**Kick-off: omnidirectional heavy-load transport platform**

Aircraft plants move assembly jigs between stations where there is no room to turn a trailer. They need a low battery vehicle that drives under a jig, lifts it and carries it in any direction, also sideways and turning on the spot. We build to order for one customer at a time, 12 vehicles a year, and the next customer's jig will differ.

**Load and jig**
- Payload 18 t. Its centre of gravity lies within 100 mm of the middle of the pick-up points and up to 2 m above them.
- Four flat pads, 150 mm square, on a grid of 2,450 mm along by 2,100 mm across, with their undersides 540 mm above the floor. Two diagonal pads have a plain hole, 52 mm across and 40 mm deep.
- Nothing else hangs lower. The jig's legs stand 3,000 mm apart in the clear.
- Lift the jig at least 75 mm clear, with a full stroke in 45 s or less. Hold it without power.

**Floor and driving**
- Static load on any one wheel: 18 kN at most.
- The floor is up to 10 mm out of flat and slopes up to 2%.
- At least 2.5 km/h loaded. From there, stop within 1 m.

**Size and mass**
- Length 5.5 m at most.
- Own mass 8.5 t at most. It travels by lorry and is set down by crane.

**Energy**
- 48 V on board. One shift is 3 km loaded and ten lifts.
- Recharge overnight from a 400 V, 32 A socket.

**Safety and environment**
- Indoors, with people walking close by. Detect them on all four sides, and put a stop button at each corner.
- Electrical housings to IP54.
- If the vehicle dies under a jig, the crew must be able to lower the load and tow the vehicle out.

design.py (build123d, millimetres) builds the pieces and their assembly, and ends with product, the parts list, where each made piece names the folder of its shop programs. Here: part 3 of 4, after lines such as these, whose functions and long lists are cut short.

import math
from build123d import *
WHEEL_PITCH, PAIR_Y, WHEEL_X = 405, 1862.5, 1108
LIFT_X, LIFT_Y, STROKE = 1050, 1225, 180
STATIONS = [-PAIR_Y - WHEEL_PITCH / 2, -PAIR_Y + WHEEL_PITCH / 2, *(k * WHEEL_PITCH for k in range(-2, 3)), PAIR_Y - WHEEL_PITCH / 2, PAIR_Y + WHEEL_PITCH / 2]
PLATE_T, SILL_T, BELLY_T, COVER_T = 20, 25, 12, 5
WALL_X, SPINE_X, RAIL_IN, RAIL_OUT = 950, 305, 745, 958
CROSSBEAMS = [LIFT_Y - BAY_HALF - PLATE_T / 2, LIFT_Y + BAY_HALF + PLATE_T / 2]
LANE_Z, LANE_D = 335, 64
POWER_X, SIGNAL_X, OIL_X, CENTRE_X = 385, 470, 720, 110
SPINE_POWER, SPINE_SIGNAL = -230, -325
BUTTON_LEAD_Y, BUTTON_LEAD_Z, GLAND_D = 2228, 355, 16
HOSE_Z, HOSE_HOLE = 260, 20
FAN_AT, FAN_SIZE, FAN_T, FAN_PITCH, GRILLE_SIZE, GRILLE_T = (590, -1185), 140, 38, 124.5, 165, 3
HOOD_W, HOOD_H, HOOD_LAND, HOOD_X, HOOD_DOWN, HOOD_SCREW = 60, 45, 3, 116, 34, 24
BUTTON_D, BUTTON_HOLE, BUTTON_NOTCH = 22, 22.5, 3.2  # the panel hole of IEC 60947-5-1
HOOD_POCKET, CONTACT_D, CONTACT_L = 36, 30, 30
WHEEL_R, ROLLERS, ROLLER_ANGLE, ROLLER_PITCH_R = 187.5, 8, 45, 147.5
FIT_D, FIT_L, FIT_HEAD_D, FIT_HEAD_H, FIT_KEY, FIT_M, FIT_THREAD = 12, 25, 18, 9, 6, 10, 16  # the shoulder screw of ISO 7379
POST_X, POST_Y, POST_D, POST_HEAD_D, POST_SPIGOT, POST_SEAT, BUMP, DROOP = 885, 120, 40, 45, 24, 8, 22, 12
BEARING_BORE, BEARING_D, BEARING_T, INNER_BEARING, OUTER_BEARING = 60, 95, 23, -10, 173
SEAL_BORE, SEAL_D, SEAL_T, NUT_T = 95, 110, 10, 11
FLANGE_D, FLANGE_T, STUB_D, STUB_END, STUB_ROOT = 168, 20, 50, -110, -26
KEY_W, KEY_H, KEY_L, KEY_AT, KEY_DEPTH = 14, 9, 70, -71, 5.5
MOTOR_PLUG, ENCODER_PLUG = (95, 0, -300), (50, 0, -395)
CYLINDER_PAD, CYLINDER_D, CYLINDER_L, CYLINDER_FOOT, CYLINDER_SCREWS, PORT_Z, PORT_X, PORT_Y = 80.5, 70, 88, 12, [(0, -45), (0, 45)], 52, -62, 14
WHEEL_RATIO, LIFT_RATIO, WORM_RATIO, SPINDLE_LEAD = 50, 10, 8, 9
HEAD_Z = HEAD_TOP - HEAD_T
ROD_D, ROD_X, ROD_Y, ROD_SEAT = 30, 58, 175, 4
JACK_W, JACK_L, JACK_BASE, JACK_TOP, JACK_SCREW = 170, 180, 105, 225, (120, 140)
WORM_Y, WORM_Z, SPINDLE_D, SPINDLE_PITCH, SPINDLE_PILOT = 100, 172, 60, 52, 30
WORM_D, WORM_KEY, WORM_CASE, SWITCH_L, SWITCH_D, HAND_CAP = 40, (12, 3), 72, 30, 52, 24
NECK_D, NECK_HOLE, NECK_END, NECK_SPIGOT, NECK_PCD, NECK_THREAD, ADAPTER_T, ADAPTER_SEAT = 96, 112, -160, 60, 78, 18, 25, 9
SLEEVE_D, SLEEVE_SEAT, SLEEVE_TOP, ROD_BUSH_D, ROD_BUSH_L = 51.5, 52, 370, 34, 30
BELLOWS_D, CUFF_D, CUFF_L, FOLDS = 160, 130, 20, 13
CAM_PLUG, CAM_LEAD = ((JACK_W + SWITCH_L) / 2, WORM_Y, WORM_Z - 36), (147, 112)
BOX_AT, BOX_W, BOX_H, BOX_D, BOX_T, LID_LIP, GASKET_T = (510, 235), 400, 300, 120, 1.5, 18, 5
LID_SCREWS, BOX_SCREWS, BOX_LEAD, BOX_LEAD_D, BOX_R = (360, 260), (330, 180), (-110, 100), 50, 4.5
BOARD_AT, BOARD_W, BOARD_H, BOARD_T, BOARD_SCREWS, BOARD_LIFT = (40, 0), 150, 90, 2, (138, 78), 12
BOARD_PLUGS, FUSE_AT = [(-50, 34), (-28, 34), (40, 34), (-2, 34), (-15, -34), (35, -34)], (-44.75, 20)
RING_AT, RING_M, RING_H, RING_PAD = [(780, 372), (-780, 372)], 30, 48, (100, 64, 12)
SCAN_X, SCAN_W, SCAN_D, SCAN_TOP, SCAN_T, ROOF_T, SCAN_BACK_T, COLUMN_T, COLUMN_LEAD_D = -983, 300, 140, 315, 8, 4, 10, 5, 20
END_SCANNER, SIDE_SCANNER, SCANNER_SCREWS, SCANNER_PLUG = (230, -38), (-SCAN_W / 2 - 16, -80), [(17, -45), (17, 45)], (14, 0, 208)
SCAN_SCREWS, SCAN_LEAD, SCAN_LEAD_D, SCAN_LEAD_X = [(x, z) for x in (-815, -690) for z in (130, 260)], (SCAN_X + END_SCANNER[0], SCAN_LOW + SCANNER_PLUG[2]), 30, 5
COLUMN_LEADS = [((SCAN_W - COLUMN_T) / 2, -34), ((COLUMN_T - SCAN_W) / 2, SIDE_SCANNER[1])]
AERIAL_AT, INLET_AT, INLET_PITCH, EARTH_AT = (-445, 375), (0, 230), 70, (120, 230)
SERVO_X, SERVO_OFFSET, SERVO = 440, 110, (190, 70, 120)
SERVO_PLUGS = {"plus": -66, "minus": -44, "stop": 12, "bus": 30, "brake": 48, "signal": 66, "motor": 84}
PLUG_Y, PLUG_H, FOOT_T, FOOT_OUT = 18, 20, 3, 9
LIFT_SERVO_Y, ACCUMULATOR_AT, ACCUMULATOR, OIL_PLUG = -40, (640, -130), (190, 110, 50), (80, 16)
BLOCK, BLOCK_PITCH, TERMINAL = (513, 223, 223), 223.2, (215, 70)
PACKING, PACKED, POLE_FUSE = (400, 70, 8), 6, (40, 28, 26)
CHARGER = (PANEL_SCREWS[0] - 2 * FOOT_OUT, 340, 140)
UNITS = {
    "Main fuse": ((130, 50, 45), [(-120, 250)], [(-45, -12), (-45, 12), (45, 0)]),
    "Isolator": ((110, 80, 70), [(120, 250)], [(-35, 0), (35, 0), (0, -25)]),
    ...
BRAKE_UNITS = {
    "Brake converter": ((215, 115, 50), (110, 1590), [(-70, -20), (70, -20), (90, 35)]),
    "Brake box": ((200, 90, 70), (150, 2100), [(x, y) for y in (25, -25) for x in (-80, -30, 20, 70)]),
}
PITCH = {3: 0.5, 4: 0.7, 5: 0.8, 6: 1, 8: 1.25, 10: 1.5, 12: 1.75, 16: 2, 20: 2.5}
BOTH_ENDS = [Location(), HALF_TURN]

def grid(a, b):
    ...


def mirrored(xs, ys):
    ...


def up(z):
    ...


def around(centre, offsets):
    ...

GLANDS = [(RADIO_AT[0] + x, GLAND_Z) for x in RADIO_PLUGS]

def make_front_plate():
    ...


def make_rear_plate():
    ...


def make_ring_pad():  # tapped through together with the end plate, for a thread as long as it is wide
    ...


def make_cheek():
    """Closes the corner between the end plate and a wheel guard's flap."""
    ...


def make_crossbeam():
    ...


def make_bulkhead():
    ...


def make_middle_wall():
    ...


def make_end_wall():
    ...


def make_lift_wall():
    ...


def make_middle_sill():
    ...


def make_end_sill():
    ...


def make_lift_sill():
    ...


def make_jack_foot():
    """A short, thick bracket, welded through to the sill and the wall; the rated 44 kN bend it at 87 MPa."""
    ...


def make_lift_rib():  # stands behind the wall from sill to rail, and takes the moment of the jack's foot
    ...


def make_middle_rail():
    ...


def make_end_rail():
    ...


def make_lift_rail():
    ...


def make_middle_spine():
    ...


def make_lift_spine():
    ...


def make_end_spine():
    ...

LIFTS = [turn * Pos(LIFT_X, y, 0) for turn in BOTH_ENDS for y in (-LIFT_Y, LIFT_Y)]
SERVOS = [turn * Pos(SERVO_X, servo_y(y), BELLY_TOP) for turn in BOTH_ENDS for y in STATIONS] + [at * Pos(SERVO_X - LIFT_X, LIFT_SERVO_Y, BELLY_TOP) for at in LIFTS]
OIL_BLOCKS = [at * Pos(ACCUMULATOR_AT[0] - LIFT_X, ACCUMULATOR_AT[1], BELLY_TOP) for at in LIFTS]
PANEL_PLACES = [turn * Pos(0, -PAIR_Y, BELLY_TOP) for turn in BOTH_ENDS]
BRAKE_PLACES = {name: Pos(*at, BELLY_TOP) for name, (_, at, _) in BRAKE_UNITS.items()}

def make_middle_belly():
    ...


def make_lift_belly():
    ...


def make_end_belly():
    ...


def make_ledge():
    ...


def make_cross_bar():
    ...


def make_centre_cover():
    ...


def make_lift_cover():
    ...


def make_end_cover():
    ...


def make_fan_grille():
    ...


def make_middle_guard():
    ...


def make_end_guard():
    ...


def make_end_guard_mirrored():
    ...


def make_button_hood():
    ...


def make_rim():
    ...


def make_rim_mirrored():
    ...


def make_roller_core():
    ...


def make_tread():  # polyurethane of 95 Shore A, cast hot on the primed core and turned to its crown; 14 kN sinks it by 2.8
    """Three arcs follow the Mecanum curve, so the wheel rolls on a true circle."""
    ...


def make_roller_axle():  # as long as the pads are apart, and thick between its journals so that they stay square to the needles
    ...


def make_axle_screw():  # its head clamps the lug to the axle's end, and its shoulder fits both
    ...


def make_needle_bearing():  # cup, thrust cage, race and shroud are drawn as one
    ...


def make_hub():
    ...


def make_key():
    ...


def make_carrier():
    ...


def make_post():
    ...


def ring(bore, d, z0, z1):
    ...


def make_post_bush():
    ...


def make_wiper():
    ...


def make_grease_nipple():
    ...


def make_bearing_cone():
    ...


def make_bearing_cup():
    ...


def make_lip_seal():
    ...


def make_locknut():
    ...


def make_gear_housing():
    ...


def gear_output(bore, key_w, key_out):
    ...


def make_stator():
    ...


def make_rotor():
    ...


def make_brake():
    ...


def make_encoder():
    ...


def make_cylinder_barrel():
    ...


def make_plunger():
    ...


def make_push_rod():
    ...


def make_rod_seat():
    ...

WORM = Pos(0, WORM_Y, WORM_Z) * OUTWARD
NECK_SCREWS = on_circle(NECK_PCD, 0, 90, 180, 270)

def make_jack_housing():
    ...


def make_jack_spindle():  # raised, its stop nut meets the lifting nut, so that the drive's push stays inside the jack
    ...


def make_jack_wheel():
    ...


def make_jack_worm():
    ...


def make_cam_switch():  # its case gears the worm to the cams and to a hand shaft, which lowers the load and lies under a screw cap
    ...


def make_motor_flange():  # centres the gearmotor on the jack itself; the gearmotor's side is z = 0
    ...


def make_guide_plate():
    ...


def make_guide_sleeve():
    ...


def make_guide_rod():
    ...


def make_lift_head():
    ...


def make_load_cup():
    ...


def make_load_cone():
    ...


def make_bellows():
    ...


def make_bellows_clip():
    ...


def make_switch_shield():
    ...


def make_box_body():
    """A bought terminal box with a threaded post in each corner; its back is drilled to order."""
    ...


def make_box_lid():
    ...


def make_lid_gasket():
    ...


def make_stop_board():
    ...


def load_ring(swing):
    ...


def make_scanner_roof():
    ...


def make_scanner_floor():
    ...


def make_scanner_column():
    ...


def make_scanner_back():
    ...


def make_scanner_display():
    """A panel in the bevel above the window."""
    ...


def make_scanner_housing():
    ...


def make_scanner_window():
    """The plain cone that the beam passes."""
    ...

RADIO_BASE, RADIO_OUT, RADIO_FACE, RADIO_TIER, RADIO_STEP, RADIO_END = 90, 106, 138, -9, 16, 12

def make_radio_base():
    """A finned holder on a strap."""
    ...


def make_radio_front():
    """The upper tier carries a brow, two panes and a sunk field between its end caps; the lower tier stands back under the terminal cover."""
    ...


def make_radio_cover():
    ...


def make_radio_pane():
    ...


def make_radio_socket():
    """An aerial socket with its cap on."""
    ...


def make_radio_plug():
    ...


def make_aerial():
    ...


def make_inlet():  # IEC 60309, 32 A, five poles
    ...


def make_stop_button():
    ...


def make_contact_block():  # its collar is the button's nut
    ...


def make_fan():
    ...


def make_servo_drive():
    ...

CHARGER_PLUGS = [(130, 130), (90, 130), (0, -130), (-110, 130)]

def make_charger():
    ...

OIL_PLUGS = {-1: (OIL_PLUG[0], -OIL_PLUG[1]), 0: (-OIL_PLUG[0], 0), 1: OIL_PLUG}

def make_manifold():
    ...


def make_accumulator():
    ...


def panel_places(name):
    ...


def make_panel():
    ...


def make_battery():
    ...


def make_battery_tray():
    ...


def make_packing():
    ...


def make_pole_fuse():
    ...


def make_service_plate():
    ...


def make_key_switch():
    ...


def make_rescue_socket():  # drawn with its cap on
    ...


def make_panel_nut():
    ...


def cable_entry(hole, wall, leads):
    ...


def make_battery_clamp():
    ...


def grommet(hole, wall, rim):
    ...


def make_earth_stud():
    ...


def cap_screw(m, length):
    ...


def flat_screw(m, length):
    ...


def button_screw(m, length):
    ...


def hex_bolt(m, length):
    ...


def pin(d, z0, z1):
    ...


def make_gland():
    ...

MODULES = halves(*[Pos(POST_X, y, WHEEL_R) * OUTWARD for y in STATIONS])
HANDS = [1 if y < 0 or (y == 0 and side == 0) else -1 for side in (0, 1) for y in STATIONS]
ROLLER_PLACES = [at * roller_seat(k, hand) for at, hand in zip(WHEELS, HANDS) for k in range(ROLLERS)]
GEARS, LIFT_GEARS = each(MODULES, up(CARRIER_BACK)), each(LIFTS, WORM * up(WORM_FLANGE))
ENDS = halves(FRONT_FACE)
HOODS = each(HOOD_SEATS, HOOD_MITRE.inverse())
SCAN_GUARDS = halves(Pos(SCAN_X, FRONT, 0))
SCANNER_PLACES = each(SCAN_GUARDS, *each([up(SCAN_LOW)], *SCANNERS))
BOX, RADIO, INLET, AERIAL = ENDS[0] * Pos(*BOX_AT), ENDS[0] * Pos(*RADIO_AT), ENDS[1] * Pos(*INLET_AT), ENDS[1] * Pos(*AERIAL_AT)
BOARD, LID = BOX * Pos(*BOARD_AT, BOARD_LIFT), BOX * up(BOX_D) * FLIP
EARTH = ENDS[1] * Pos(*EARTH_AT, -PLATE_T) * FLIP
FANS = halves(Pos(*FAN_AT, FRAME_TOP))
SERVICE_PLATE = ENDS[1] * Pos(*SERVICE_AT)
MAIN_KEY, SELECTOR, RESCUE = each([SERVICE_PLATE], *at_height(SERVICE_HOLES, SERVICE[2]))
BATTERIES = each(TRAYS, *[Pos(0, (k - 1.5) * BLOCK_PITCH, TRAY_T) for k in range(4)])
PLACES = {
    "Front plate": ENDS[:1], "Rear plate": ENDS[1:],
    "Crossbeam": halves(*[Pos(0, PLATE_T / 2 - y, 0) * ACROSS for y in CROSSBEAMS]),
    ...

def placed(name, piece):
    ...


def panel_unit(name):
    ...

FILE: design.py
# ---- Cables and hoses

def cable(d, finish, corners, start="frame", end="frame"):
    """Straight runs between the corners, joined by bends of a little over three diameters."""
    points = [Vector(c) for c in corners]
    runs = [(b - a).normalized() for a, b in zip(points, points[1:])]
    through = [(points[0], runs[0])]
    for corner, before, after in zip(points[1:], runs, runs[1:]):
        lead = max(3.25 * d * math.tan(math.radians(before.get_angle(after)) / 2), d)
        through += [(corner - before * lead, before), (corner + after * lead, after)]
    through.append((points[-1], runs[-1]))
    bodies = [start] * min(3, len(through) // 2)
    bodies += ["frame"] * (len(through) - 2 * len(bodies)) + [end] * len(bodies)
    return {"d": d, "finish": finish, "through": [[body, [round(v, 2) for v in p], [round(v, 4) for v in way]] for body, (p, way) in zip(bodies, through)]}


def point(at, *offset):
    return (at * Pos(*offset)).position


def rising(plug, z):
    return [plug, Vector(plug.X, plug.Y, z)]


def falling(plug, z):
    return rising(plug, z)[::-1]


def arch(a, b, z):
    return rising(a, z) + falling(b, z)


def panel_plug(name, k, copy=0):
    size, _, plugs = UNITS[name]
    return point(panel_places(name)[copy], *plugs[k], size[2] + PLUG_H)


def brake_plug(name, k):
    size, _, plugs = BRAKE_UNITS[name]
    return point(BRAKE_PLACES[name], *plugs[k], size[2] + PLUG_H)


def servo_plug(at, kind, toward):
    """Of the two plugs of a kind, the one that lies further along toward, in y."""
    return max((point(at, SERVO_PLUGS[kind], s * PLUG_Y, SERVO[2] + PLUG_H) for s in (-1, 1)), key=lambda p: p.Y * toward)


# Where thin cables lie side by side in one grommet, as (across, up)
BUNDLE = [(0, 0), (12, 0), (-12, 0), (6, 11), (-6, 11), (6, -11), (-6, -11), (18, 11), (-18, -11), (-18, 11), (0, 22)]
BOX_SLOTS = range(1, 7)
RED, BLACK, ORANGE, BLUE, GREEN, GREY, YELLOW, WHITE = (f"{colour} rubber" for colour in ("red", "black", "orange", "blue", "green", "grey", "yellow", "white"))


def through_spine(side, end, slot):
    """Inward through the signal grommet of an end bay; side and end are the signs of x and y."""
    across, lift = BUNDLE[slot]
    return [Vector(side * x, end * (PAIR_Y - SPINE_SIGNAL) + across, LANE_Z + lift) for x in (SPINE_X + 40, SPINE_X - 60)]


def centre_lane(x, slot, y0, y1):
    across, lift = BUNDLE[slot]
    return [Vector(x + across, y, LANE_Z + lift) for y in (y0, y1)]


def onto(way, plug):
    return way + falling(plug, way[-1].Z)


def drive_cables():
    cables, power_y, split = [], SPINE_POWER - PAIR_Y, 6
    for side, feeders in [(1, (2, 3)), (-1, (1, 0))]:
        row = sorted((at for at in SERVOS if at.position.X * side > 0), key=lambda at: at.position.Y)
        for chain, feeder, z in zip((row[:split], row[split:]), feeders, (LANE_Z - 9, LANE_Z + 15)):
            for kind, finish, slot, y in [("plus", RED, feeder, power_y + 8), ("minus", BLACK, feeder + 7, power_y - 8)]:
                first = servo_plug(chain[0], kind, -1)
                cables.append(cable(14, finish, onto(rising(panel_plug("Bus terminal", slot), z) + [Vector(side * 205, y, z), Vector(first.X, y, z)], first)))
                cables += [cable(14, finish, arch(servo_plug(a, kind, 1), servo_plug(b, kind, -1), LANE_Z)) for a, b in zip(chain, chain[1:])]
        for kind, d, finish, slot, source in [("bus", 8, BLUE, 0, ("Motion controller", 6 + side)), ("stop", 7, YELLOW, 8, ("Safety controller", 13 + (side > 0)))]:
            first, way = servo_plug(row[0], kind, -1), through_spine(side, -1, slot)[::-1]
            cables.append(cable(d, finish, onto(rising(panel_plug(*source), way[0].Z) + [way[0], Vector(first.X, way[1].Y, way[1].Z)], first)))
            cables += [cable(d, finish, arch(servo_plug(a, kind, 1), servo_plug(b, kind, -1), LANE_Z)) for a, b in zip(row, row[1:])]
    for i, (at, gear) in enumerate(zip(SERVOS, GEARS + LIFT_GEARS)):
        toward, body = gear.position.Y - at.position.Y, f"carrier {i + 1}" if i < len(GEARS) else "frame"
        cables.append(cable(12, ORANGE, arch(servo_plug(at, "motor", toward), point(gear, *MOTOR_PLUG), 345), end=body))
        cables.append(cable(7, GREY, arch(servo_plug(at, "signal", toward), point(gear, *ENCODER_PLUG), 290), end=body))
    for k, (lift, at) in enumerate(zip(LIFTS, SERVOS[len(GEARS):])):
        away, (y, z) = at.position.Y - LIFT_GEARS[k].position.Y, CAM_LEAD
        way = [point(lift, *p) for p in [CAM_PLUG, (*CAM_PLUG[:2], z), (CAM_PLUG[0], y, z), (NECK_END + 18, y, z), (NECK_END + 18, 205, z), (-500, 205, z), (-500, 205, 315)]]
        cables.append(cable(6, GREY, onto(way, servo_plug(at, "signal", away))))
        if k % 2 == 0:
            cables.append(cable(5, GREY, onto([point(FANS[k // 2], 0, -FAN_SIZE / 2, -20), *rising(point(FANS[k // 2], 0, -100, -20), 300)], servo_plug(at, "motor", away))))
    return cables


def brake_cables():
    """The brake rail from the bus to the drives, in a chain for the wheels and one for the lifts on each side; and the rescue circuit."""
    bay, wheels, lifts = CROSSBEAMS[1] + 60, SERVOS[:len(GEARS)], SERVOS[len(GEARS):]
    cables = [cable(10, BLACK, arch(brake_plug("Brake converter", 2), brake_plug("Brake box", 6), 260))]
    for finish, slot, source, target, (x, y), z in [(RED, 9, ("Bus terminal", 4), ("Brake converter", 0), (-20, -1840), 368), (BLACK, 7, ("Bus terminal", 13), ("Brake converter", 1), (65, -1930), 368),
                                                    (YELLOW, 10, ("Safety controller", 18), ("Brake box", 4), (150, -2110), 376)]:
        way = arch(panel_plug(*source), Vector(x, y, z), 250)
        cables.append(cable(6, finish, onto(way + centre_lane(CENTRE_X, slot, -bay, bay), brake_plug(*target))))
    for d, operator, plug in [(6, SELECTOR, 2), (9, RESCUE, 3)]:
        cables.append(cable(d, GREY, onto([point(operator, 0, 0, -50)], brake_plug("Brake box", plug))))
    for side, drives, slot, inward, plug, z in [(1, wheels, 5, 0, 5, 270), (1, lifts, 8, 9, 7, 270), (-1, wheels, 5, 0, 1, 275), (-1, lifts, 8, 9, 0, 260)]:
        row, (outer, inner) = sorted((at for at in drives if at.position.X * side > 0), key=lambda at: -at.position.Y), through_spine(side, 1, slot)

        def riser(at, toward):
            foot = servo_plug(at, "brake", toward)
            return [foot, Vector(foot.X - side * inward, foot.Y, outer.Z)]

        foot, top = riser(row[0], 1)
        cables.append(cable(7, WHITE, rising(brake_plug("Brake box", plug), z) + falling(inner, z) + [Vector(top.X, outer.Y, outer.Z), top, foot]))
        cables += [cable(7, WHITE, riser(a, -1) + riser(b, 1)[::-1]) for a, b in zip(row, row[1:])]
    return cables

def hoses():
    """Three circuits of six cylinders: the front one spans both sides, so the frame stands on three points."""
    def oil_plug(block, toward):
        return point(OIL_BLOCKS[block], *OIL_PLUGS[toward], ACCUMULATOR[2] + PLUG_H)

    left, right, z = oil_plug(0, 0), oil_plug(3, 0), WHEEL_R + CYLINDER_PAD + PORT_Z
    runs = [cable(10, BLACK, onto(rising(left, HOSE_Z) + [Vector(200, left.Y, HOSE_Z), Vector(-200, right.Y, HOSE_Z)], right))]
    for block, chains in enumerate([([1, 0], [2]), ([6, 5, 4, 3], [7, 8]), ([1, 0], [2, 3, 4, 5]), ([6], [7, 8])]):
        def port(k, toward):
            y, side = STATIONS[k] + toward * PORT_Y, block // 2
            return [point(BOTH_ENDS[side], x, y, z) for x in (POST_X + PORT_X, OIL_X)], f"carrier {side * len(STATIONS) + k + 1}"

        for toward, chain in zip((-1, 1), chains):
            way, body = rising(oil_plug(block, toward), z), "frame"
            for k in chain:
                there, carrier = port(k, -toward)
                runs.append(cable(10, BLACK, way + there[::-1], body, carrier))
                way, body = port(k, toward)
    return runs


def supply_cables():
    lug, bay = BLOCK[2] + 16, -CROSSBEAMS[1] - 50
    cables = [cable(18, BLACK, [point(a, TERMINAL[0], TERMINAL[1] + 10, lug), point(b, TERMINAL[0], -TERMINAL[1] - 10, lug)]) for k, (a, b) in enumerate(zip(BATTERIES, BATTERIES[1:])) if k != 3]
    for string in (0, 1):
        for block, pole, finish, lift, plug in [(0, -1, RED, 10, panel_plug("Main fuse", string)), (3, 1, BLACK, -10, panel_plug("Bus terminal", 12 - string))]:
            side = 10 if block else POLE_FUSE[0] - POLE_FUSE[1] / 2
            post, x = point(BATTERIES[4 * string + block], TERMINAL[0] - side, pole * TERMINAL[1], lug), 10 - 20 * string - CENTRE_X
            over_clamp = 8 if block and not string else 0
            cables.append(cable(18, finish, onto([post, Vector(x, post.Y, LANE_Z + lift + over_clamp), Vector(x, bay, LANE_Z + lift)], plug)))
    links = [(24, RED, ("Main fuse", 2), ("Isolator", 0), 285), (24, RED, ("Isolator", 1), ("Contactor", 0), 285), (24, RED, ("Contactor", 1), ("Contactor", 0, 1), 285), (24, RED, ("Contactor", 1, 1), ("Bus terminal", 6), 285),
             (5, RED, ("Contactor", 1), ("Precharge relay", 0), 225), (5, RED, ("Precharge relay", 1), ("Precharge resistor", 1), 180), (5, RED, ("Precharge resistor", 0), ("Bus terminal", 5), 200),
             (5, RED, ("Isolator", 1), ("Control fuse", 0), 310), (5, RED, ("Control fuse", 1), ("Converter", 0), 200), (5, BLACK, ("Bus terminal", 13), ("Converter", 1), 200),
             (5, GREY, ("Contactor", 2, 1), ("Precharge relay", 2), 230), (7, BLUE, ("Safety controller", 5), ("Motion controller", 6), 230),
             (5, YELLOW, ("Contactor", 3), ("Safety controller", 16), 240), (5, YELLOW, ("Contactor", 3, 1), ("Safety controller", 15), 240), (5, YELLOW, ("Precharge relay", 3), ("Safety controller", 17), 240),
             (5, GREY, ("Motion controller", 8), ("Horn", 0), 215)]
    cables += [cable(d, finish, arch(panel_plug(*a), panel_plug(*b), z)) for d, finish, a, b, z in links]
    charger = [point(PANEL_PLACES[1], *p, CHARGER[2] + PLUG_H) for p in CHARGER_PLUGS]
    for plug, post, finish, slot in [(charger[0], point(PLACES["Pole fuse"][1], -18, 0, POLE_FUSE[2]), RED, 4), (charger[1], point(BATTERIES[7], *TERMINAL, BLOCK[2] + 26), BLACK, 7)]:
        lane = centre_lane(-CENTRE_X, slot, -bay + 30, CROSSBEAMS[0] - 30)
        cables.append(cable(8, finish, rising(plug, lane[0].Z) + lane + falling(post, 370)))
    cables.append(cable(14, BLACK, onto([point(INLET, 0, 0, -PLATE_T - 15), point(INLET, 0, 0, -110), point(INLET, 0, LANE_Z - INLET_AT[1], -110)], charger[2])))
    cables.append(cable(5, GREEN, [point(INLET, 18, 0, -PLATE_T - 15), point(INLET, 18, 0, -80), point(EARTH, 0, 0, 80 - PLATE_T), point(EARTH, 0, 0, 24)]))
    lane = centre_lane(CENTRE_X, 6, -bay, bay)
    cables.append(cable(5, GREY, onto([point(MAIN_KEY, 0, 0, -50), *rising(point(MAIN_KEY, 0, 0, -120), lane[0].Z)] + lane, panel_plug("Isolator", 2))))
    lane = centre_lane(CENTRE_X, 5, -bay, bay)
    return cables + [cable(7, BLUE, onto(rising(charger[3], lane[0].Z) + lane, panel_plug("Motion controller", 1)))]


def control_cables():
    cables, bay = [], CROSSBEAMS[1] + 60

    def homeward(d, way, slot, lane_slot, plug):
        """From a corner of the vehicle to the panel; from the rear along the centre lane."""
        side, end = math.copysign(1, way[-1].X), math.copysign(1, way[-1].Y)
        way = way + through_spine(side, end, slot)
        cables.append(cable(d, GREY, onto(way + (centre_lane(CENTRE_X, lane_slot, bay + 300, -bay) if end > 0 else []), plug)))

    for k, hood in enumerate(HOODS):
        side, end = math.copysign(1, hood.position.X), math.copysign(1, hood.position.Y)
        lead = [point(hood, 0, 0, -HOOD_LAND - CONTACT_L - back) for back in (0, 30)]
        homeward(6, lead + [Vector(side * x, end * BUTTON_LEAD_Y, BUTTON_LEAD_Z) for x in (WALL_X + 45, 520)], 7, k // 2, panel_plug("Safety controller", k))
    for k, scanner in enumerate(SCANNER_PLACES):
        plate, (x, z), shift = ENDS[k // 2], SCAN_LEAD, -SCAN_LEAD_X if k % 2 else SCAN_LEAD_X
        way = [point(scanner, *SCANNER_PLUG)]
        if k % 2:
            (inner, near), (outer, far) = COLUMN_LEADS
            way += [point(SCAN_GUARDS[k // 2], *p, z) for p in [(outer + 60, far), (inner - 60, near)]] + [point(plate, x + shift, z, -near)]
        else:
            way.append(point(plate, x + shift, z, 2 * SCAN_BACK_T))
        homeward(7, way + [point(plate, x + shift, z, -52 + shift), point(plate, -560, z, -52 + shift)], 1 + k % 2, 2 + k % 2, panel_plug("Safety controller", 6 + k))
    homeward(5, [point(AERIAL, 0, 0, -14), point(AERIAL, 0, 0, -70)], 3, 4, panel_plug("Motion controller", 2))
    targets = [("Safety controller", 10), ("Safety controller", 11), ("Motion controller", 0), ("Motion controller", 3)]
    for plug, (x, z), slot, target in zip(PLACES["Radio plug"], GLANDS, (3, 5, 6, 4), targets):
        way = [point(plug, 0, 0, 52), *(point(ENDS[0], x, *p) for p in [(z, RADIO_OUT), (z, -85 - BUNDLE[slot][0]), (LANE_Z + BUNDLE[slot][1], -85 - BUNDLE[slot][0])])]
        homeward(6, way, slot, 0, panel_plug(*target))
    targets = [("Converter", 2), ("Safety controller", 12), ("Motion controller", 4), ("Safety controller", 4), ("Contactor", 2), ("Contactor", 2, 1)]
    for plug, slot, target in zip(BOARD_PLUGS, BOX_SLOTS, targets):
        x, y = around(BOX_LEAD, [BUNDLE[slot]])[0]
        way = [point(BOARD, *plug, BOARD_T + 8), point(BOARD, *plug, 85 - BOARD_LIFT), point(BOX, x, y, 85), point(BOX, x, y, -82.5 - BUNDLE[slot][0])]
        homeward(7, way, slot, 0, panel_plug(*target))
    return cables


if __name__ == "__main__":
    gear_housing, stator, rotor, brake, encoder = make_gear_housing(), make_stator(), make_rotor(), make_brake(), make_encoder()
    assembly = Compound(children=[
        *placed("Front plate", make_front_plate()),  # Front plate
        *placed("Rear plate", make_rear_plate()),  # Rear plate
        *placed("Crossbeam", make_crossbeam()),  # Crossbeam
        *placed("Bulkhead", make_bulkhead()),  # Bulkhead
        *placed("Middle wall", make_middle_wall()),  # Middle wall
        *placed("Lift wall", make_lift_wall()),  # Lift wall
        *placed("End wall", make_end_wall()),  # End wall
        *placed("Middle sill", make_middle_sill()),  # Middle sill
        *placed("Lift sill", make_lift_sill()),  # Lift sill
        *placed("End sill", make_end_sill()),  # End sill
        *placed("Middle rail", make_middle_rail()),  # Middle rail
        *placed("Lift rail", make_lift_rail()),  # Lift rail
        *placed("End rail", make_end_rail()),  # End rail
        *placed("Middle spine", make_middle_spine()),  # Middle spine
        *placed("Lift spine", make_lift_spine()),  # Lift spine
        *placed("End spine", make_end_spine()),  # End spine
        *placed("Jack foot", make_jack_foot()),  # Jack foot
        *placed("Lift rib", make_lift_rib()),  # Lift rib
        *placed("Middle belly", make_middle_belly()),  # Middle belly
        *placed("Lift belly", make_lift_belly()),  # Lift belly
        *placed("End belly", make_end_belly()),  # End belly
        *placed("Ledge", make_ledge()),  # Ledge
        *placed("Ring pad", make_ring_pad()),  # Ring pad
        *placed("Cheek", make_cheek()),  # Cheek
        *placed("Cross bar", make_cross_bar()),  # Cross bar
        *placed("Bar screw", flat_screw(8, 35)),  # Bar screw
        *placed("Grommet", grommet(LANE_D, PLATE_T, 3)),  # Grommet
        *placed("Hose grommet", grommet(HOSE_HOLE, PLATE_T, 3)),  # Hose grommet
        *placed("Centre cover", make_centre_cover()),  # Centre cover
        *placed("Lift cover", make_lift_cover()),  # Lift cover
        *placed("End cover", make_end_cover()),  # End cover
        *placed("Middle guard", make_middle_guard()),  # Middle guard
        *placed("End guard", make_end_guard()),  # End guard
        *placed("End guard mirrored", make_end_guard_mirrored()),  # End guard mirrored
        *placed("Deck screw", flat_screw(6, 16)),  # Deck screw
        *placed("Fan", make_fan()),  # Fan
        *placed("Fan grille", make_fan_grille()),  # Fan grille
        *placed("Fan screw", button_screw(5, 20)),  # Fan screw
        *placed("Button hood", make_button_hood()),  # Button hood
        *placed("Stop button", make_stop_button()),  # Stop button
        *placed("Contact block", make_contact_block()),  # Contact block
        *placed("Hood screw", cap_screw(5, 12)),  # Hood screw
        *placed("Carrier", make_carrier()),  # Carrier
        *placed("Post", make_post()),  # Post
        *placed("Post screw", flat_screw(12, 40)),  # Post screw
        *placed("Post bush", make_post_bush()),  # Post bush
        *placed("Wiper", make_wiper()),  # Wiper
        *placed("Grease nipple", make_grease_nipple()),  # Grease nipple
        *placed("Cylinder barrel", make_cylinder_barrel()),  # Cylinder barrel
        *placed("Cylinder screw", cap_screw(8, 25)),  # Cylinder screw
        *placed("Plunger", make_plunger()),  # Plunger
        *placed("Push rod", make_push_rod()),  # Push rod
        *placed("Rod seat", make_rod_seat()),  # Rod seat
        *placed("Plunger screw", flat_screw(10, 35)),  # Plunger screw
        *placed("Bearing cup", make_bearing_cup()),  # Bearing cup
        *placed("Bearing cone", make_bearing_cone()),  # Bearing cone
        *placed("Lip seal", make_lip_seal()),  # Lip seal
        *placed("Hub", make_hub()),  # Hub
        *placed("Key", make_key()),  # Key
        *placed("Locknut", make_locknut()),  # Locknut
        *placed("Wheel gear housing", gear_housing),  # Wheel gear housing
        *placed("Wheel stator", stator),  # Wheel stator
        *placed("Wheel rotor", rotor),  # Wheel rotor
        *placed("Wheel brake", brake),  # Wheel brake
        *placed("Wheel encoder", encoder),  # Wheel encoder
        *placed("Wheel gear output", gear_output(STUB_D, KEY_W, KEY_H - KEY_DEPTH)),  # Wheel gear output
        *placed("Wheel gear screw", cap_screw(12, 35)),  # Wheel gear screw
        *placed("Rim", make_rim()),  # Rim
        *placed("Rim mirrored", make_rim_mirrored()),  # Rim mirrored
        *placed("Rim dowel", pin(8, 0, 24)),  # Rim dowel
        *placed("Rim screw", cap_screw(8, 20)),  # Rim screw
        *placed("Wheel screw", cap_screw(16, 45)),  # Wheel screw
        *placed("Roller core", make_roller_core()),  # Roller core
        *placed("Tread", make_tread()),  # Tread
        *placed("Needle bearing", make_needle_bearing()),  # Needle bearing
        *placed("Roller axle", make_roller_axle()),  # Roller axle
        *placed("Axle screw", make_axle_screw()),  # Axle screw
        *placed("Jack housing", make_jack_housing()),  # Jack housing
        *placed("Jack spindle", make_jack_spindle()),  # Jack spindle
        *placed("Jack wheel", make_jack_wheel()),  # Jack wheel
        *placed("Jack worm", make_jack_worm()),  # Jack worm
        *placed("Cam switch", make_cam_switch()),  # Cam switch
        *placed("Jack screw", flat_screw(12, 60)),  # Jack screw
        *placed("Motor flange", make_motor_flange()),  # Motor flange
        *placed("Flange screw", flat_screw(8, 30)),  # Flange screw
        *placed("Lift gear housing", gear_housing),  # Lift gear housing
        *placed("Lift gear output", gear_output(WORM_D, *WORM_KEY)),  # Lift gear output
        *placed("Lift stator", stator),  # Lift stator
        *placed("Lift rotor", rotor),  # Lift rotor
        *placed("Lift brake", brake),  # Lift brake
        *placed("Lift encoder", encoder),  # Lift encoder
        *placed("Lift gear screw", cap_screw(12, 35)),  # Lift gear screw
        *placed("Guide plate", make_guide_plate()),  # Guide plate
        *placed("Guide screw", cap_screw(12, 30)),  # Guide screw
        *placed("Guide sleeve", make_guide_sleeve()),  # Guide sleeve
        *placed("Rod bush", ring(ROD_D + 0.12, ROD_BUSH_D + 0.05, -ROD_BUSH_L, 0)),  # Rod bush
        *placed("Guide rod", make_guide_rod()),  # Guide rod
        *placed("Lift head", make_lift_head()),  # Lift head
        *placed("Head screw", cap_screw(12, 30)),  # Head screw
        *placed("Load cup", make_load_cup()),  # Load cup
        *placed("Load cone", make_load_cone()),  # Load cone
        *placed("Cup screw", cap_screw(12, 45)),  # Cup screw
        *placed("Bellows", make_bellows()),  # Bellows
        *placed("Bellows clip", make_bellows_clip()),  # Bellows clip
        *placed("Switch shield", make_switch_shield()),  # Switch shield
        *placed("Shield screw", cap_screw(6, 12)),  # Shield screw
        *placed("Box body", make_box_body()),  # Box body
        *placed("Box screw", cap_screw(6, 12)),  # Box screw
        *placed("Box entry", cable_entry(BOX_LEAD_D, PLATE_T + BOX_T, [BUNDLE[slot] for slot in BOX_SLOTS])),  # Box entry
        *placed("Scanner entry", cable_entry(SCAN_LEAD_D, PLATE_T, mirrored([SCAN_LEAD_X], [0]))),  # Scanner entry
        *placed("Service plate", make_service_plate()),  # Service plate
        *placed("Service screw", button_screw(6, 12)),  # Service screw
        *placed("Key switch", make_key_switch()),  # Key switch
        *placed("Release selector", make_key_switch()),  # Release selector
        *placed("Rescue socket", make_rescue_socket()),  # Rescue socket
        *placed("Panel nut", make_panel_nut()),  # Panel nut
        *placed("Box lid", make_box_lid()),  # Box lid
        *placed("Lid gasket", make_lid_gasket()),  # Lid gasket
        *placed("Lid screw", button_screw(6, 12)),  # Lid screw
        *placed("Stop board", make_stop_board()),  # Stop board
        *placed("Standoff", ring(3, 4.2, 0, BOARD_LIFT)),  # Standoff
        *placed("Board screw", cap_screw(3, 6)),  # Board screw
        *placed("Load ring", load_ring(0)),  # Load ring
        *placed("Raised load ring", load_ring(88)),  # Raised load ring
        *placed("Ring bolt", hex_bolt(RING_M, 80)),  # Ring bolt
        *placed("Coupling bolt", hex_bolt(16, 20)),  # Coupling bolt
        *placed("Scanner floor", make_scanner_floor()),  # Scanner floor
        *placed("Scanner roof", make_scanner_roof()),  # Scanner roof
        *placed("Scanner back", make_scanner_back()),  # Scanner back
        *placed("Scanner column", make_scanner_column()),  # Scanner column
        *placed("Guard screw", cap_screw(10, 30)),  # Guard screw
        *placed("Scanner housing", make_scanner_housing()),  # Scanner housing
        *placed("Scanner window", make_scanner_window()),  # Scanner window
        *placed("Scanner display", make_scanner_display()),  # Scanner display
        *placed("Scanner screw", flat_screw(8, 20)),  # Scanner screw
        *placed("Radio base", make_radio_base()),  # Radio base
        *placed("Radio front", make_radio_front()),  # Radio front
        *placed("Radio plug", make_radio_plug()),  # Radio plug
        *placed("Radio cover", make_radio_cover()),  # Radio cover
        *placed("Radio pane", make_radio_pane()),  # Radio pane
        *placed("Radio socket", make_radio_socket()),  # Radio socket
        *placed("Radio screw", cap_screw(6, 20)),  # Radio screw
        *placed("Earth stud", make_earth_stud()),  # Earth stud
        *placed("Gland", make_gland()),  # Gland
        *placed("Scanner grommet", grommet(COLUMN_LEAD_D, COLUMN_T, 1.5)),  # Scanner grommet
        *placed("Aerial", make_aerial()),  # Aerial
        *placed("Inlet", make_inlet()),  # Inlet
        *placed("Inlet screw", cap_screw(6, 20)),  # Inlet screw
        *placed("Servo drive", make_servo_drive()),  # Servo drive
        *placed("Accumulator", make_accumulator()),  # Accumulator
        *placed("Manifold", make_manifold()),  # Manifold
        *placed("Charger", make_charger()),  # Charger
        *placed("Panel", make_panel()),  # Panel
        *placed("Foot screw", cap_screw(6, 12)),  # Foot screw
        *placed("Panel screw", cap_screw(6, 20)),  # Panel screw
        *placed("Main fuse", panel_unit("Main fuse")),  # Main fuse
        *placed("Isolator", panel_unit("Isolator")),  # Isolator
        *placed("Control fuse", panel_unit("Control fuse")),  # Control fuse
        *placed("Contactor", panel_unit("Contactor")),  # Contactor
        *placed("Precharge relay", panel_unit("Precharge relay")),  # Precharge relay
        *placed("Precharge resistor", panel_unit("Precharge resistor")),  # Precharge resistor
        *placed("Bus terminal", panel_unit("Bus terminal")),  # Bus terminal
        *placed("Converter", panel_unit("Converter")),  # Converter
        *placed("Motion controller", panel_unit("Motion controller")),  # Motion controller
        *placed("Safety controller", panel_unit("Safety controller")),  # Safety controller
        *placed("Horn", panel_unit("Horn")),  # Horn
        *placed("Unit screw", cap_screw(6, 12)),  # Unit screw
        *placed("Brake converter", panel_unit("Brake converter")),  # Brake converter
        *placed("Brake box", panel_unit("Brake box")),  # Brake box
        *placed("Battery tray", make_battery_tray()),  # Battery tray
        *placed("Battery", make_battery()),  # Battery
        *placed("Pole fuse", make_pole_fuse()),  # Pole fuse
        *placed("Packing", make_packing()),  # Packing
        *placed("Battery clamp", make_battery_clamp()),  # Battery clamp
        *placed("Tie screw", cap_screw(10, 250)),  # Tie screw
    ])

    def named(piece, k=0, of=1):
        """The copies of a piece that belong to the k-th of so many like groups."""
        count = len(PLACES[piece]) // of
        return [f"{piece}-{k * count + j + 1}" for j in range(count)]

    def group_of(pieces, k, of):
        return [copy for piece in pieces for copy in named(piece, k, of)]

    def place(copy):
        piece, _, number = copy.rpartition("-")
        return PLACES[piece][int(number) - 1]

    def way_of(at, axis=(0, 0, 1)):
        return [round(v, 5) for v in point(at, *axis) - at.position]

    def put(copies, travel, way=None, axis=(0, 0, 1)):
        """One step for each way that these copies come from: along their own axis, unless a way is given."""
        ways = {}
        for copy in named(copies) if isinstance(copies, str) else copies:
            ways.setdefault(tuple(way or way_of(place(copy), axis)), []).append(copy)
        return [{"put": same, "from": list(direction), "travel": travel} for direction, same in ways.items()]

    def singly(copies, travel, way=None):
        return [step for copy in copies for step in put([copy], travel, way)]

    def hinge(name, on, at, **more):
        return {"name": name, "type": "hinge", "on": on, "moves": name, "at": list(at.position), "axis": way_of(at), **more}

    def slide(name, at, low, high, **more):
        return {"name": name, "type": "slide", "on": "frame", "moves": name, "at": list(at.position), "axis": [0, 0, 1], "range": [low, high], **more}

    def joined(a, b, how):
        return [[first, second, how] for first, second in zip(a, b * len(a) if len(b) == 1 else b)]

    ABOVE, BELOW = (0, 0, 1), (0, 0, -1)
    MOTOR_PARTS = ["gear housing", "stator", "brake", "encoder", "gear output", "rotor"]
    bodies, joints, joins, stops, couples, drives, order, tyres = {"frame": []}, [], [], [], [], [], [], []

    # The frame is MAG welded from the middle outward, with a fillet or butt seam wherever two plates meet
    plates = named("Middle belly")
    for kind, closing in [("Middle", named("Crossbeam")[::2]), ("Lift", named("Crossbeam")[1::2]), ("End", ["Front plate-1", "Rear plate-1"])]:
        webs = [copy for copy in named("Bulkhead") if (abs(place(copy).position.Y) > LIFT_Y) == (kind == "End") and kind != "Lift"]
        plates += (named(f"{kind} belly") if kind != "Middle" else []) + group_of([f"{kind} sill", f"{kind} wall", f"{kind} spine"], 0, 1) + webs + closing + (named("Jack foot") + named("Lift rib") if kind == "Lift" else []) + named(f"{kind} rail")
    plates += named("Ledge") + named("Ring pad")
    weldment = plates + named("Battery tray")
    boxes = {copy: child.bounding_box() for copy, child in zip(group_of(PLACES, 0, 1), assembly.children) if copy in weldment}
    for k, a in enumerate(weldment):
        for b in weldment[:k]:
            shared = sorted(min(hi_a, hi_b) - max(lo_a, lo_b) for lo_a, hi_a, lo_b, hi_b in zip(boxes[a].min, boxes[a].max, boxes[b].min, boxes[b].max))
            if shared[0] > -0.01 and shared[1] > 10 and shared[2] > 30:
                joins.append([a, b, "weld"])
    for k in range(len(LIFTS)):
        joins += joined(named("Packing", k, len(LIFTS)), [f"Battery tray-{k // 2 + 1}"], "glue")
    joins += joined(named("Cheek"), ["Front plate-1", "Rear plate-1", "Rear plate-1", "Front plate-1"], "weld")
    joins += [[f"Scanner entry-{k + 1}", plate, "press"] for k, plate in enumerate(["Front plate-1", "Rear plate-1"])]
    order += [{"put": weldment[:1]}] + singly(weldment[1:], 400, ABOVE)
    order += put("Cheek", 80, ABOVE) + put("Packing", 340, ABOVE) + [{"put": [f"Scanner entry-{k + 1}"], "path": [list(point(turn, *move)) for move in [(0, 70, 0), (160, 0, 0), (0, 0, 340)]]} for k, turn in enumerate(BOTH_ENDS)]
    order += put("Grommet", 30) + put("Hose grommet", 30) + put(named("Gland", 0, 3), 30)
    for copy in named("Gland")[len(GLANDS):] + named("Earth stud"):
        inward = [0, math.copysign(40, -place(copy).position.Y) * (copy in named("Gland", 2, 3)), 0]
        order.append({"put": [copy], "path": [way_of(place(copy), (0, 0, 230)), *[inward] * any(inward), [0, 0, 340]]})

    # The radio, and the scanner guards, which are welded aside
    order += put(group_of(["Radio base", "Radio front", "Radio plug", "Radio cover", "Radio pane", "Radio socket"], 0, 1), 250, (0, -1, 0)) + put("Radio screw", 170)
    for k in (0, 1):
        floor, column, back, roof = group_of(["Scanner floor", "Scanner column", "Scanner back", "Scanner roof"], k, 2)
        joins += [[a, b, "weld"] for a, b in [(column, floor), (back, floor), (back, column), (roof, column), (roof, back)]]
        scanners = [step for j in (2 * k, 2 * k + 1) for step in put(group_of(["Scanner housing", "Scanner window", "Scanner display"], j, 4), 200, axis=(1, 0, 0))]
        order += [{"group": f"scanner guard {k + 1}", "steps": [{"put": [floor]}, *singly([column, back, roof], 260, ABOVE), *put(named("Scanner grommet", k, 2), 20), *scanners, *put(named("Scanner screw", k, 2), 25)]},
                  {"put": [f"@scanner guard {k + 1}"], "from": way_of(ENDS[k]), "travel": 100}]
        order.append({"put": named("Guard screw", k, 2), "path": [list(point(BOTH_ENDS[k], *move)) for move in [(0, 90, 0), (110, 0, 0), (0, 0, 340)]]})

    # Wheel modules: every thread goes in with medium thread locker and the gearbox flange with sealant; neither is listed as a join
    count, rims_used = len(MODULES), {1: 0, -1: 0}
    for k, (module, hand) in enumerate(zip(MODULES, HANDS)):
        n, station, out, back = k + 1, STATIONS[k % len(STATIONS)], way_of(module), way_of(module, BELOW)
        mine = lambda *pieces: group_of(pieces, k, count)
        carrier, wheel, motor = f"carrier {n}", f"wheel {n}", f"wheel {n} rotor"
        rims = named("Rim" if hand > 0 else "Rim mirrored", rims_used[hand], count // 2)
        rims_used[hand] += 1
        bushes, cups, cones = mine("Post bush"), mine("Bearing cup"), mine("Bearing cone")
        bodies[carrier] = mine("Carrier", "Post bush", "Wiper", "Grease nipple", "Bearing cup", "Lip seal", "Cylinder barrel", "Cylinder screw", "Wheel gear screw", *[f"Wheel {part}" for part in MOTOR_PARTS[:4]])
        bodies[wheel] = rims + mine("Hub", "Key", "Bearing cone", "Locknut", "Wheel gear output", "Rim dowel", "Rim screw", "Wheel screw", "Roller axle", "Axle screw")
        bodies[motor] = mine("Wheel rotor")
        # A wheel drops only where the floor falls away, or when the vehicle is lifted by its rings.
        # Oil pressure in the cylinder carries the frame, not friction between these two
        joints += [slide(carrier, module, -DROOP, BUMP, holds_by=mine("Cylinder barrel", "Plunger")), hinge(wheel, carrier, module), hinge(motor, carrier, module)]
        side = k // len(STATIONS)
        rail_copy, sill_copy = (f"End {plate}-{2 * side + (station > 0) + 1}" if abs(station) > LIFT_Y else f"Middle {plate}-{side + 1}" for plate in ("rail", "sill"))
        stops += [{"joint": carrier, "at": BUMP, "between": [*mine("Carrier"), rail_copy]}, {"joint": carrier, "at": -DROOP, "between": [*mine("Carrier"), sill_copy]}]
        couples.append({"follows": motor, "drive": wheel, "ratio": WHEEL_RATIO, "between": mine("Wheel rotor", "Wheel gear output"), "unit": True})
        # 4.7 N m, at the servo drive's 35 A, through 50:1 at 92%; the drive is set to 48 A at the peak
        drives.append({"joint": wheel, "by": mine("Wheel stator", "Wheel rotor"), "rated": 210, "peak": 290, "speed": 3000 * 6 // WHEEL_RATIO, "brake": True})
        # The dowels are a light drive in the outer rim too
        joins += joined(bushes + cups + mine("Wiper", "Lip seal"), mine("Carrier"), "press") + joined(cones[:1] + mine("Key"), mine("Hub"), "press") + joined(mine("Rim dowel"), rims[1:], "press")
        tyres.append([wheel, *mine("Tread")])
        order.append({"group": f"hub {n}", "steps": [{"put": mine("Hub")}, *put(cones[:1], 290, back)]})
        order.append({"group": carrier, "steps": [{"put": mine("Carrier")}, *put(bushes, 45), *put(mine("Wiper"), 10), *put(mine("Grease nipple"), 10), *put(cups[:1], 45, out), *put(cups[1:], 60, back), *put(mine("Lip seal"), 15),
                                                  *put([f"@hub {n}"], 310, out), *put(cones[1:], 130, back), *put(mine("Locknut"), 105, back), *put(mine("Key"), 12, axis=(1, 0, 0)),
                                                  *put(mine("Cylinder barrel", "Plunger", "Push rod", "Rod seat"), 110), *put(mine("Cylinder screw"), 110)]})
        aside = 0 if abs(station) < LIFT_Y else math.copysign(12, math.copysign(PAIR_Y, station) - station) * out[0]
        order.append({"put": [f"@{carrier}"], "path": [[back[0] * 590 + out[0] * 205, 0, 0], *([[0, aside, 0]] if aside else []), [0, 0, 420]]})
        steps = [{"put": rims[1:]}, *put(mine("Rim dowel"), 30), *put(rims[:1], 30), *put(mine("Rim screw"), 110)]
        for j in range(k * ROLLERS + 1, (k + 1) * ROLLERS + 1):
            roller, core, tread, needles = f"roller {j}", f"Roller core-{j}", f"Tread-{j}", named("Needle bearing", j - 1, len(ROLLER_PLACES))
            bodies[roller] = [core, tread, *needles]
            joints.append(hinge(roller, wheel, place(core)))
            joins += [[tread, core, "overmould"], *joined(needles, [core], "press")]
            # The tread is cast on its core. Greased and shut, the roller is laid between the pads, which its screws draw against the axle
            order.append({"group": roller, "steps": [{"put": [core]}, *put([tread], 200), *put([f"Roller axle-{j}"], 200), *put(needles, 30)]})
            steps += [{"put": [f"@{roller}"], "from": way_of(place(core), (1, 0, 0)), "travel": 75}, *put(named("Axle screw", j - 1, len(ROLLER_PLACES)), 50)]
        order.append({"group": wheel, "steps": steps})
    order += put("Post", 340) + put("Post screw", 45) + put("Plunger screw", 40)
    for gears, kind in [(GEARS, "Wheel"), (LIFT_GEARS, "Lift")]:
        if kind == "Lift":
            for k in range(len(LIFTS)):
                order += put(group_of(["Jack housing", "Jack spindle", "Jack wheel", "Jack worm", "Cam switch"], k, len(LIFTS)), 330, way_of(LIFTS[k], (1, 0, 0)))
                order += [{"put": named(piece, k, len(LIFTS)), "path": [way_of(gears[k], (0, 0, -160)), [0, 0, 340]]} for piece in ("Motor flange", "Flange screw")]
            order += put("Jack screw", 50)
        for k, gear in enumerate(gears):
            inward = way_of(gear, BELOW)[0] * (abs(gear.position.X) + 12 - RAIL_IN)
            order.append({"put": group_of([f"{kind} {part}" for part in MOTOR_PARTS], k, len(gears)), "path": [[inward, 0, 0], [0, 0, 340]]})
        screws = [(copy, place(copy).position.X > 0, place(copy).position.Y > gears[j // 4].position.Y) for j, copy in enumerate(named(f"{kind} gear screw"))]
        order += [{"put": [copy for copy, *where in screws if where == [x > 0, y > 0]], "path": [[-x * 230, 0, 0], [0, y * 35, 0], [0, 0, 340]]} for x, y in grid(2, 2)]
    order += [{"put": [f"@wheel {k + 1}"], "from": way_of(module), "travel": 250} for k, module in enumerate(MODULES)] + put("Wheel screw", 130)

    # Lifts: threads are locked as in the wheel modules; the cam switch stops each lift before the hard stops that end its range
    locators = ["Load cup-1", "Load cone-1", "Load cup-2", "Load cone-2"]
    for k, at in enumerate(LIFTS):
        lift, mine = f"lift {k + 1}", lambda *pieces: group_of(pieces, k, len(LIFTS))
        nut, worm, motor, sleeves = f"{lift} nut", f"{lift} worm", f"{lift} rotor", mine("Guide sleeve")
        bodies[lift] = [locators[k], *mine("Lift head", "Head screw", "Guide rod", "Jack spindle", "Cup screw")]
        bodies |= {nut: mine("Jack wheel"), worm: mine("Jack worm", "Lift gear output"), motor: mine("Lift rotor")}
        joints += [slide(lift, at * up(HEAD_Z), -STROKE, 0), hinge(nut, "frame", at * up(WORM_Z)), hinge(worm, "frame", at * WORM), hinge(motor, "frame", LIFT_GEARS[k])]
        stops += [{"joint": lift, "at": 0, "between": mine("Jack spindle", "Jack wheel")}, {"joint": lift, "at": -STROKE, "between": mine("Jack spindle", "Jack housing")}]
        couples += [{"follows": nut, "drive": lift, "ratio": -360 / SPINDLE_LEAD, "between": mine("Jack wheel", "Jack spindle"), "unit": True},
                    {"follows": worm, "drive": nut, "ratio": WORM_RATIO, "between": mine("Jack worm", "Jack wheel"), "unit": True},
                    {"follows": motor, "drive": worm, "ratio": LIFT_RATIO, "between": mine("Lift rotor", "Lift gear output"), "unit": True}]
        # 4.8 N m at 3,000 rpm through 80:1 and a lead of 9, at 22% in all
        drives.append({"joint": lift, "by": mine("Lift stator", "Lift rotor"), "rated": 58000, "peak": 100000, "speed": 50 * SPINDLE_LEAD / LIFT_RATIO / WORM_RATIO, "brake": True})
        joins += joined(sleeves, mine("Guide plate"), "press") + joined(mine("Rod bush"), [s for s in sleeves for _ in range(2)], "press")
        joins += [[*mine("Bellows clip", "Bellows"), "clamp"], [*mine("Bellows", "Jack housing"), "clamp"]]
        order += [{"group": f"{lift} guide", "steps": [{"put": mine("Guide plate")}, *put(sleeves, 155, BELOW), *put(mine("Rod bush"), 85)]}, {"put": [f"@{lift} guide"], "from": [0, 0, 1], "travel": 400}]
        order += [{"group": f"{lift} bellows", "steps": [{"put": mine("Bellows")}, *put(mine("Bellows clip"), 25, BELOW)]}]
    order += put("Guide screw", 30) + put("Switch shield", 60, axis=(1, 0, 0)) + put("Shield screw", 20)
    order += [{"put": [f"@lift {k + 1} bellows"], "from": [0, 0, 1], "travel": 360} for k in range(len(LIFTS))]
    order += put("Guide rod", 380) + put("Lift head", 30) + put("Head screw", 45) + put(locators, 20) + put("Cup screw", 90)

    # Electrics
    order += put("Panel", 360) + put("Panel screw", 20) + [step for name in UNITS for step in put(name, 340)] + put("Unit screw", 15)
    order += put("Servo drive", 340) + put("Accumulator", 340) + put("Manifold", 340) + put("Charger", 340) + put("Brake converter", 340) + put("Brake box", 340) + put("Foot screw", 20)
    order += singly(named("Battery"), 340) + put("Pole fuse", 90) + put("Battery clamp", 120) + put("Tie screw", 360) + put("Cross bar", 30) + put("Bar screw", 40)
    joins += joined(named("Pole fuse"), named("Battery")[::4], "clamp")
    joins += joined(named("Standoff"), ["Box body-1"], "press") + [["Box entry-1", "Front plate-1", "press"], ["Lid gasket-1", "Box lid-1", "glue"]]
    order += [{"group": "box", "steps": [{"put": ["Box body-1"]}, *put("Standoff", 20, axis=BELOW), *put("Stop board", 120), *put("Board screw", 120)]}, {"put": ["@box"], "from": [0, -1, 0], "travel": 50}, *put("Box screw", 130), *put("Box entry", 140),
              {"group": "lid", "steps": [{"put": ["Box lid-1"]}, *put("Lid gasket", 25)]}, {"put": ["@lid"], "from": [0, -1, 0], "travel": 30}, *put("Lid screw", 20)]
    order += [{"group": "service", "steps": [{"put": ["Service plate-1"]}, *put("Key switch", 60), *put("Release selector", 60), *put("Rescue socket", 60), *put("Panel nut", 55)]}, *put(["@service"], 70, way_of(SERVICE_PLATE))]
    order += [step for name in ("Aerial", "Service screw", "Inlet", "Inlet screw", "Load ring", "Raised load ring", "Ring bolt", "Coupling bolt") for step in put(name, 100)]

    # Deck
    for k, guard_copy in enumerate(["End guard-1", "End guard mirrored-1", "End guard-2", "End guard mirrored-2"]):
        mine = lambda *pieces: group_of(pieces, k, 4)
        order += [{"group": f"button {k + 1}", "steps": [{"put": mine("Button hood")}, *put(mine("Stop button"), 25), *put(mine("Contact block"), 50, axis=BELOW)]},
                  {"group": f"guard {k + 1}", "steps": [{"put": [guard_copy]}, *put([f"@button {k + 1}"], 60, way_of(HOODS[k])), *put(mine("Hood screw"), 20)]},
                  {"put": [f"@guard {k + 1}"], "path": [[0, 0, 100], [0, math.copysign(400, HOODS[k].position.Y), 0]]}]
    order += put("Middle guard", 260)
    for k in (0, 1):
        order += [{"group": f"fan cover {k + 1}", "steps": [{"put": named("Lift cover", k, 2)}, *put(named("Fan", k, 2), 20, BELOW), *put(named("Fan grille", k, 2), 20), *put(named("Fan screw", k, 2), 25)]},
                  {"put": [f"@fan cover {k + 1}"], "from": [0, 0, 1], "travel": 260}]
    order += put("Centre cover", 260) + put("End cover", 260) + put("Deck screw", 25)

    def made(material, finish, *names, **more):
        return {name: {"folder": name.lower().replace(" ", "_"), "material": material, "finish": finish, **more} for name in names}

    def bought(what, material, finish, grams, **more):
        return {name: {"bought": what, "material": material, "finish": finish, "grams": g, **more} for name, g in grams.items()}

    def standard(finish=None, **names):
        return {name.replace("_", " "): {"bought": what, **({"finish": finish} if finish else {})} for name, what in names.items()}

    def thread(d, pitch, start, end, male=False):
        return {"male": male, "d": d, "pitch": pitch, "from": [round(v, 3) for v in start], "to": [round(v, 3) for v in end]}

    def threads(points, m, z0, z1):
        return [thread(m, PITCH[m], (x, y, z0), (x, y, z1)) for x, y in points]

    def neck_threads():
        return [thread(8, PITCH[8], *(point(WORM * at, 0, 0, z) for z in (NECK_END, NECK_END + NECK_THREAD))) for at in NECK_SCREWS]

    def operator(depth):
        return [thread(BUTTON_D, 1.5, (0, 0, 0), (0, 0, -depth), True)]

    def gearmotor(kind, what):
        return {**bought(what, "steel", "black paint", {f"{kind} gear housing": 14500, f"{kind} stator": 8000, f"{kind} brake": 2300}), **bought(what, "aluminium", "black paint", {f"{kind} encoder": 220}),
                **bought(what, "steel", "steel", {f"{kind} gear output": 5000, f"{kind} rotor": 3600})}

    PAINT, DARK, S355, S235 = "#f2650c paint", "#1c1f24 paint", "structural steel S355", "mild steel S235"
    JACK = "worm gear lead screw jack 100 kN, Tr 60 x 9, 8:1, with safety nut, stop nut, centring collar 130 g7, motor neck, and cam limit switch with hand shaft"
    CYLINDER, SCANNER, RECEIVER = "hydraulic plunger cylinder 50 x 34, 160 bar, with foot flange and ball-ended push rod", "safety laser scanner 24 V 19 W, 190 degrees", "radio remote receiver 24 V with two stop outputs"
    pieces = {
        **made(S355, PAINT, *dict.fromkeys(copy.rpartition("-")[0] for copy in plates), "Cross bar"),
        **made(S235, PAINT, "Battery tray", "Cheek", "Service plate", "Centre cover", "Lift cover", "End cover", "Middle guard", "End guard", "End guard mirrored"),
        **made(S235, DARK, "Fan grille", "Switch shield", "Scanner floor", "Scanner roof", "Scanner column", "Scanner back", "Battery clamp"),
        **made(S355, DARK, "Guide plate", "Lift head", "Motor flange"), **made("aluminium 6061-T6", PAINT, "Button hood"), **made("aluminium 5052-H32", "aluminium", "Panel"),
        **made("ductile iron", "#c9d3d8 paint", "Rim", "Rim mirrored"), **made("ductile iron", DARK, "Carrier"),
        **made("steel C45", "phosphated steel", "Roller core"), **made("bearing steel 100Cr6", "steel", "Roller axle"),
        **made("rubber", "#5b3618 polyurethane", "Tread"),
        **made("alloy steel 42CrMo4", "blackened steel", "Hub"), **made("steel C45", "chrome", "Post", "Load cup", "Load cone"), **made("hardened shaft steel", "chrome", "Guide rod"),
        **made("steel C45", "blackened steel", "Guide sleeve"),
        **made("foam", "black foam", "Packing"), **made("FR4", "green", "Stop board"),

        **gearmotor("Wheel", "planetary gearbox 50:1 with servo motor 48 V 1.5 kW, brake 24 V 18 W 6 Nm and encoder"),
        **gearmotor("Lift", "planetary gearbox 10:1 with servo motor 48 V 1.5 kW, brake 24 V 20 W 8 Nm and absolute encoder"),
        **bought(JACK, "cast iron", DARK, {"Jack housing": 38200}, threads=threads(grid(*JACK_SCREW), 12, JACK_TOP, JACK_TOP - 24) + threads(grid(*JACK_SCREW), 12, JACK_BASE, JACK_BASE + 26) + neck_threads()),
        **bought(JACK, "steel", "steel", {"Jack spindle": 8600}, threads=threads(grid(SPINDLE_PITCH, SPINDLE_PITCH), 12, HEAD_Z, HEAD_Z - CUFF_L) + threads([(0, 0)], 12, HEAD_Z + 8, HEAD_Z - 20)),
        **bought(JACK, "phosphor bronze", "bronze", {"Jack wheel": 8800}), **bought(JACK, "steel", "steel", {"Jack worm": 3900}), **bought(JACK, "aluminium", DARK, {"Cam switch": 300}),
        **bought(CYLINDER, "steel", DARK, {"Cylinder barrel": 1700}), **bought(CYLINDER, "steel", "chrome", {"Plunger": 840, "Push rod": 100}),
        **bought(CYLINDER, "steel", "steel", {"Rod seat": 175}, threads=threads([(0, 0)], 10, 0, -20)),
        **bought("diaphragm accumulator 0.16 l, 210 bar, gas at 10 bar, on its block with filling and relief valves", "steel", DARK, {"Accumulator": 9000}),
        **bought("hydraulic manifold block with three ports and a bleed valve", "steel", DARK, {"Manifold": 8000}),
        **bought("tapered roller bearing 32012", "steel", "steel", {"Bearing cone": 410, "Bearing cup": 200}),
        **bought("combined needle bearing 25 x 32 x 26, flange 44: full-complement cup HN2520 and thrust cage AXK2542 with captive race LS2542, lip sealed, greased for life", "steel", "steel", {"Needle bearing": 81}),
        **bought("shoulder screw ISO 7379 12 x 25, M10, 12.9", "steel", "blackened steel", {"Axle screw": 47}, threads=[thread(FIT_M, PITCH[FIT_M], (0, 0, -FIT_L), (0, 0, -FIT_L - FIT_THREAD), True)]),
        **bought("PTFE-lined plain bearing bush 40 x 44 x 30", "phosphor bronze", "bronze", {"Post bush": 65}), **bought("plain bearing bush 30 x 34 x 30", "phosphor bronze", "bronze", {"Rod bush": 50}),
        **bought("rod wiper 40 x 50 x 5", "rubber NBR", BLACK, {"Wiper": 5}), **bought("grease nipple DIN 71412 A M6", "steel", "zinc steel", {"Grease nipple": 3}, threads=[thread(6, PITCH[6], (0, 0, 0), (0, 0, -5.5), True)]),
        **bought("radial lip seal 95 x 110 x 10", "rubber NBR", BLACK, {"Lip seal": 22}), **bought("parallel key DIN 6885 A 14 x 9 x 70", "steel", "steel", {"Key": 66}),
        **bought("self-locking bearing locknut KM12, M60 x 2", "steel", "steel", {"Locknut": 170}, threads=[thread(BEARING_BORE, 2, (0, 0, 0), (0, 0, -NUT_T))]),
        **bought("spindle bellows 130 x 160 x 340, coated fabric, with its upper clip", "fabric", "#14171c fabric", {"Bellows": 300}), **bought("worm drive hose clip 120 to 140", "stainless steel 304", "stainless steel", {"Bellows clip": 60}),
        **bought("swivel load ring M30, 6.7 t", "steel", "#1f6a45 paint", {"Load ring": 2600, "Raised load ring": 2600}), **bought("cable grommet 56 x 64 x 20", "rubber EPDM", BLACK, {"Grommet": 27}),
        **bought("cable grommet 12 x 20 x 5", "rubber EPDM", BLACK, {"Scanner grommet": 3}), **bought("hose grommet 12 x 20 x 20", "rubber NBR", BLACK, {"Hose grommet": 7}),
        **bought("earth stud M8 with toothed washer, ring lug and nut", "brass", "brass", {"Earth stud": 28}, threads=[thread(8, PITCH[8], (0, 0, 0), (0, 0, -14), True)]),
        **bought(SCANNER, "aluminium", "#e2b412 paint", {"Scanner housing": 2900}, threads=threads(SCANNER_SCREWS, 8, 0, 14)), **bought(SCANNER, "PC", "black plastic", {"Scanner window": 500, "Scanner display": 5}),
        **bought(RECEIVER, "PA6", "black plastic", {"Radio base": 700}), **bought(RECEIVER, "PA6", "#7cc832 plastic", {"Radio front": 600}), **bought(RECEIVER, "brass", "chrome", {"Radio plug": 60, "Radio socket": 25}),
        **bought(RECEIVER, "PA6", "#d6cc2c plastic", {"Radio cover": 60}), **bought(RECEIVER, "PC", "#7d9a86 plastic", {"Radio pane": 3}),
        **bought("WLAN aerial, M12", "ABS", "black plastic", {"Aerial": 25}, threads=[thread(12, PITCH[12], (0, 0, 0), (0, 0, -14), True)]),
        **bought("mains inlet IEC 60309, 400 V 32 A", "PA6", "red plastic", {"Inlet": 250}),
        **bought("emergency stop button 22 mm", "PA6", "red plastic", {"Stop button": 25}, threads=operator(18)),
        **bought("contact block with fixing collar M22, three break contacts, IP67, potted lead", "PA6", "black plastic", {"Contact block": 25}, threads=[thread(BUTTON_D, 1.5, (0, 0, 0), (0, 0, -17))]),
        **bought("fan 140 x 38, 24 V 9 W", "PA6", "black plastic", {"Fan": 400}, threads=threads(grid(FAN_PITCH, FAN_PITCH), 5, 0, -FAN_T)),
        **bought("servo drive 48 V 35 A, 70 A peak, with own fuse, 250 A bus terminals, two-channel safe torque off, 24 V brake supply and release inputs, and brake and fan outputs", "aluminium", "grey paint", {"Servo drive": 1600}),
        **bought("battery charger 400 V to 48 V 60 A, IP54, with mains fuses", "aluminium", "grey paint", {"Charger": 16000}), **bought("gel traction battery 12 V 180 Ah", "PP", "grey plastic", {"Battery": 58000}),
        **bought("fuse 800 A in its holder", "PA6", "black plastic", {"Main fuse": 400}), **bought("latching battery isolator 80 V 1000 A, worked by a remote key switch or by hand", "PA6", "red plastic", {"Isolator": 900}),
        **bought("DC contactor 1000 A with mirror contact, coil 24 V 6 W", "PA6", "black plastic", {"Contactor": 1300}),
        **bought("precharge relay 80 V 20 A with mirror contact, coil 24 V 2.4 W", "PA6", "black plastic", {"Precharge relay": 150}), **bought("precharge resistor 10 ohm 200 W", "aluminium", "aluminium", {"Precharge resistor": 350}),
        **bought("two-pole bus terminal 1000 A with four fuses 250 A and one of 16 A", "PA6", "black plastic", {"Bus terminal": 1400}), **bought("DC converter 48 V to 24 V 12.5 A", "aluminium", "aluminium", {"Converter": 1200}),
        **bought("DC converter 48 V to 24 V 21 A", "aluminium", "aluminium", {"Brake converter": 1150}),
        **bought("fuse and relay box 24 V, IP54, with eight fuses 10 A and two relays 30 A", "PA6", "black plastic", {"Brake box": 650}),
        **bought("key selector 22 mm, I - 0 - II, sprung back from II", "brass", "chrome", {"Release selector": 90}, threads=operator(16)),
        **bought("motion controller 24 V 30 W with fieldbus master", "aluminium", "grey paint", {"Motion controller": 1500}), **bought("safety controller 24 V 6 W", "PC", "yellow plastic", {"Safety controller": 700}),
        **bought("electronic warning horn 24 V 5 W, 107 dB(A), IP67", "PA6", "black plastic", {"Horn": 250}),
        **bought("fuse 10 A in its holder", "PA6", "black plastic", {"Control fuse": 60}), **bought("battery pole clamp with fuses 400 A and 80 A, 58 V", "PA6", "red plastic", {"Pole fuse": 90}),
        **bought("key switch 22 mm", "brass", "chrome", {"Key switch": 90}, threads=operator(16)), **bought("panel socket 22 mm, 24 V 16 A, with cap", "PA6", "black plastic", {"Rescue socket": 35}, threads=operator(16)),
        **bought("panel nut M22 x 1.5", "brass", "brass", {"Panel nut": 10}, threads=[thread(BUTTON_D, 1.5, (0, 0, 0), (0, 0, 5))]),
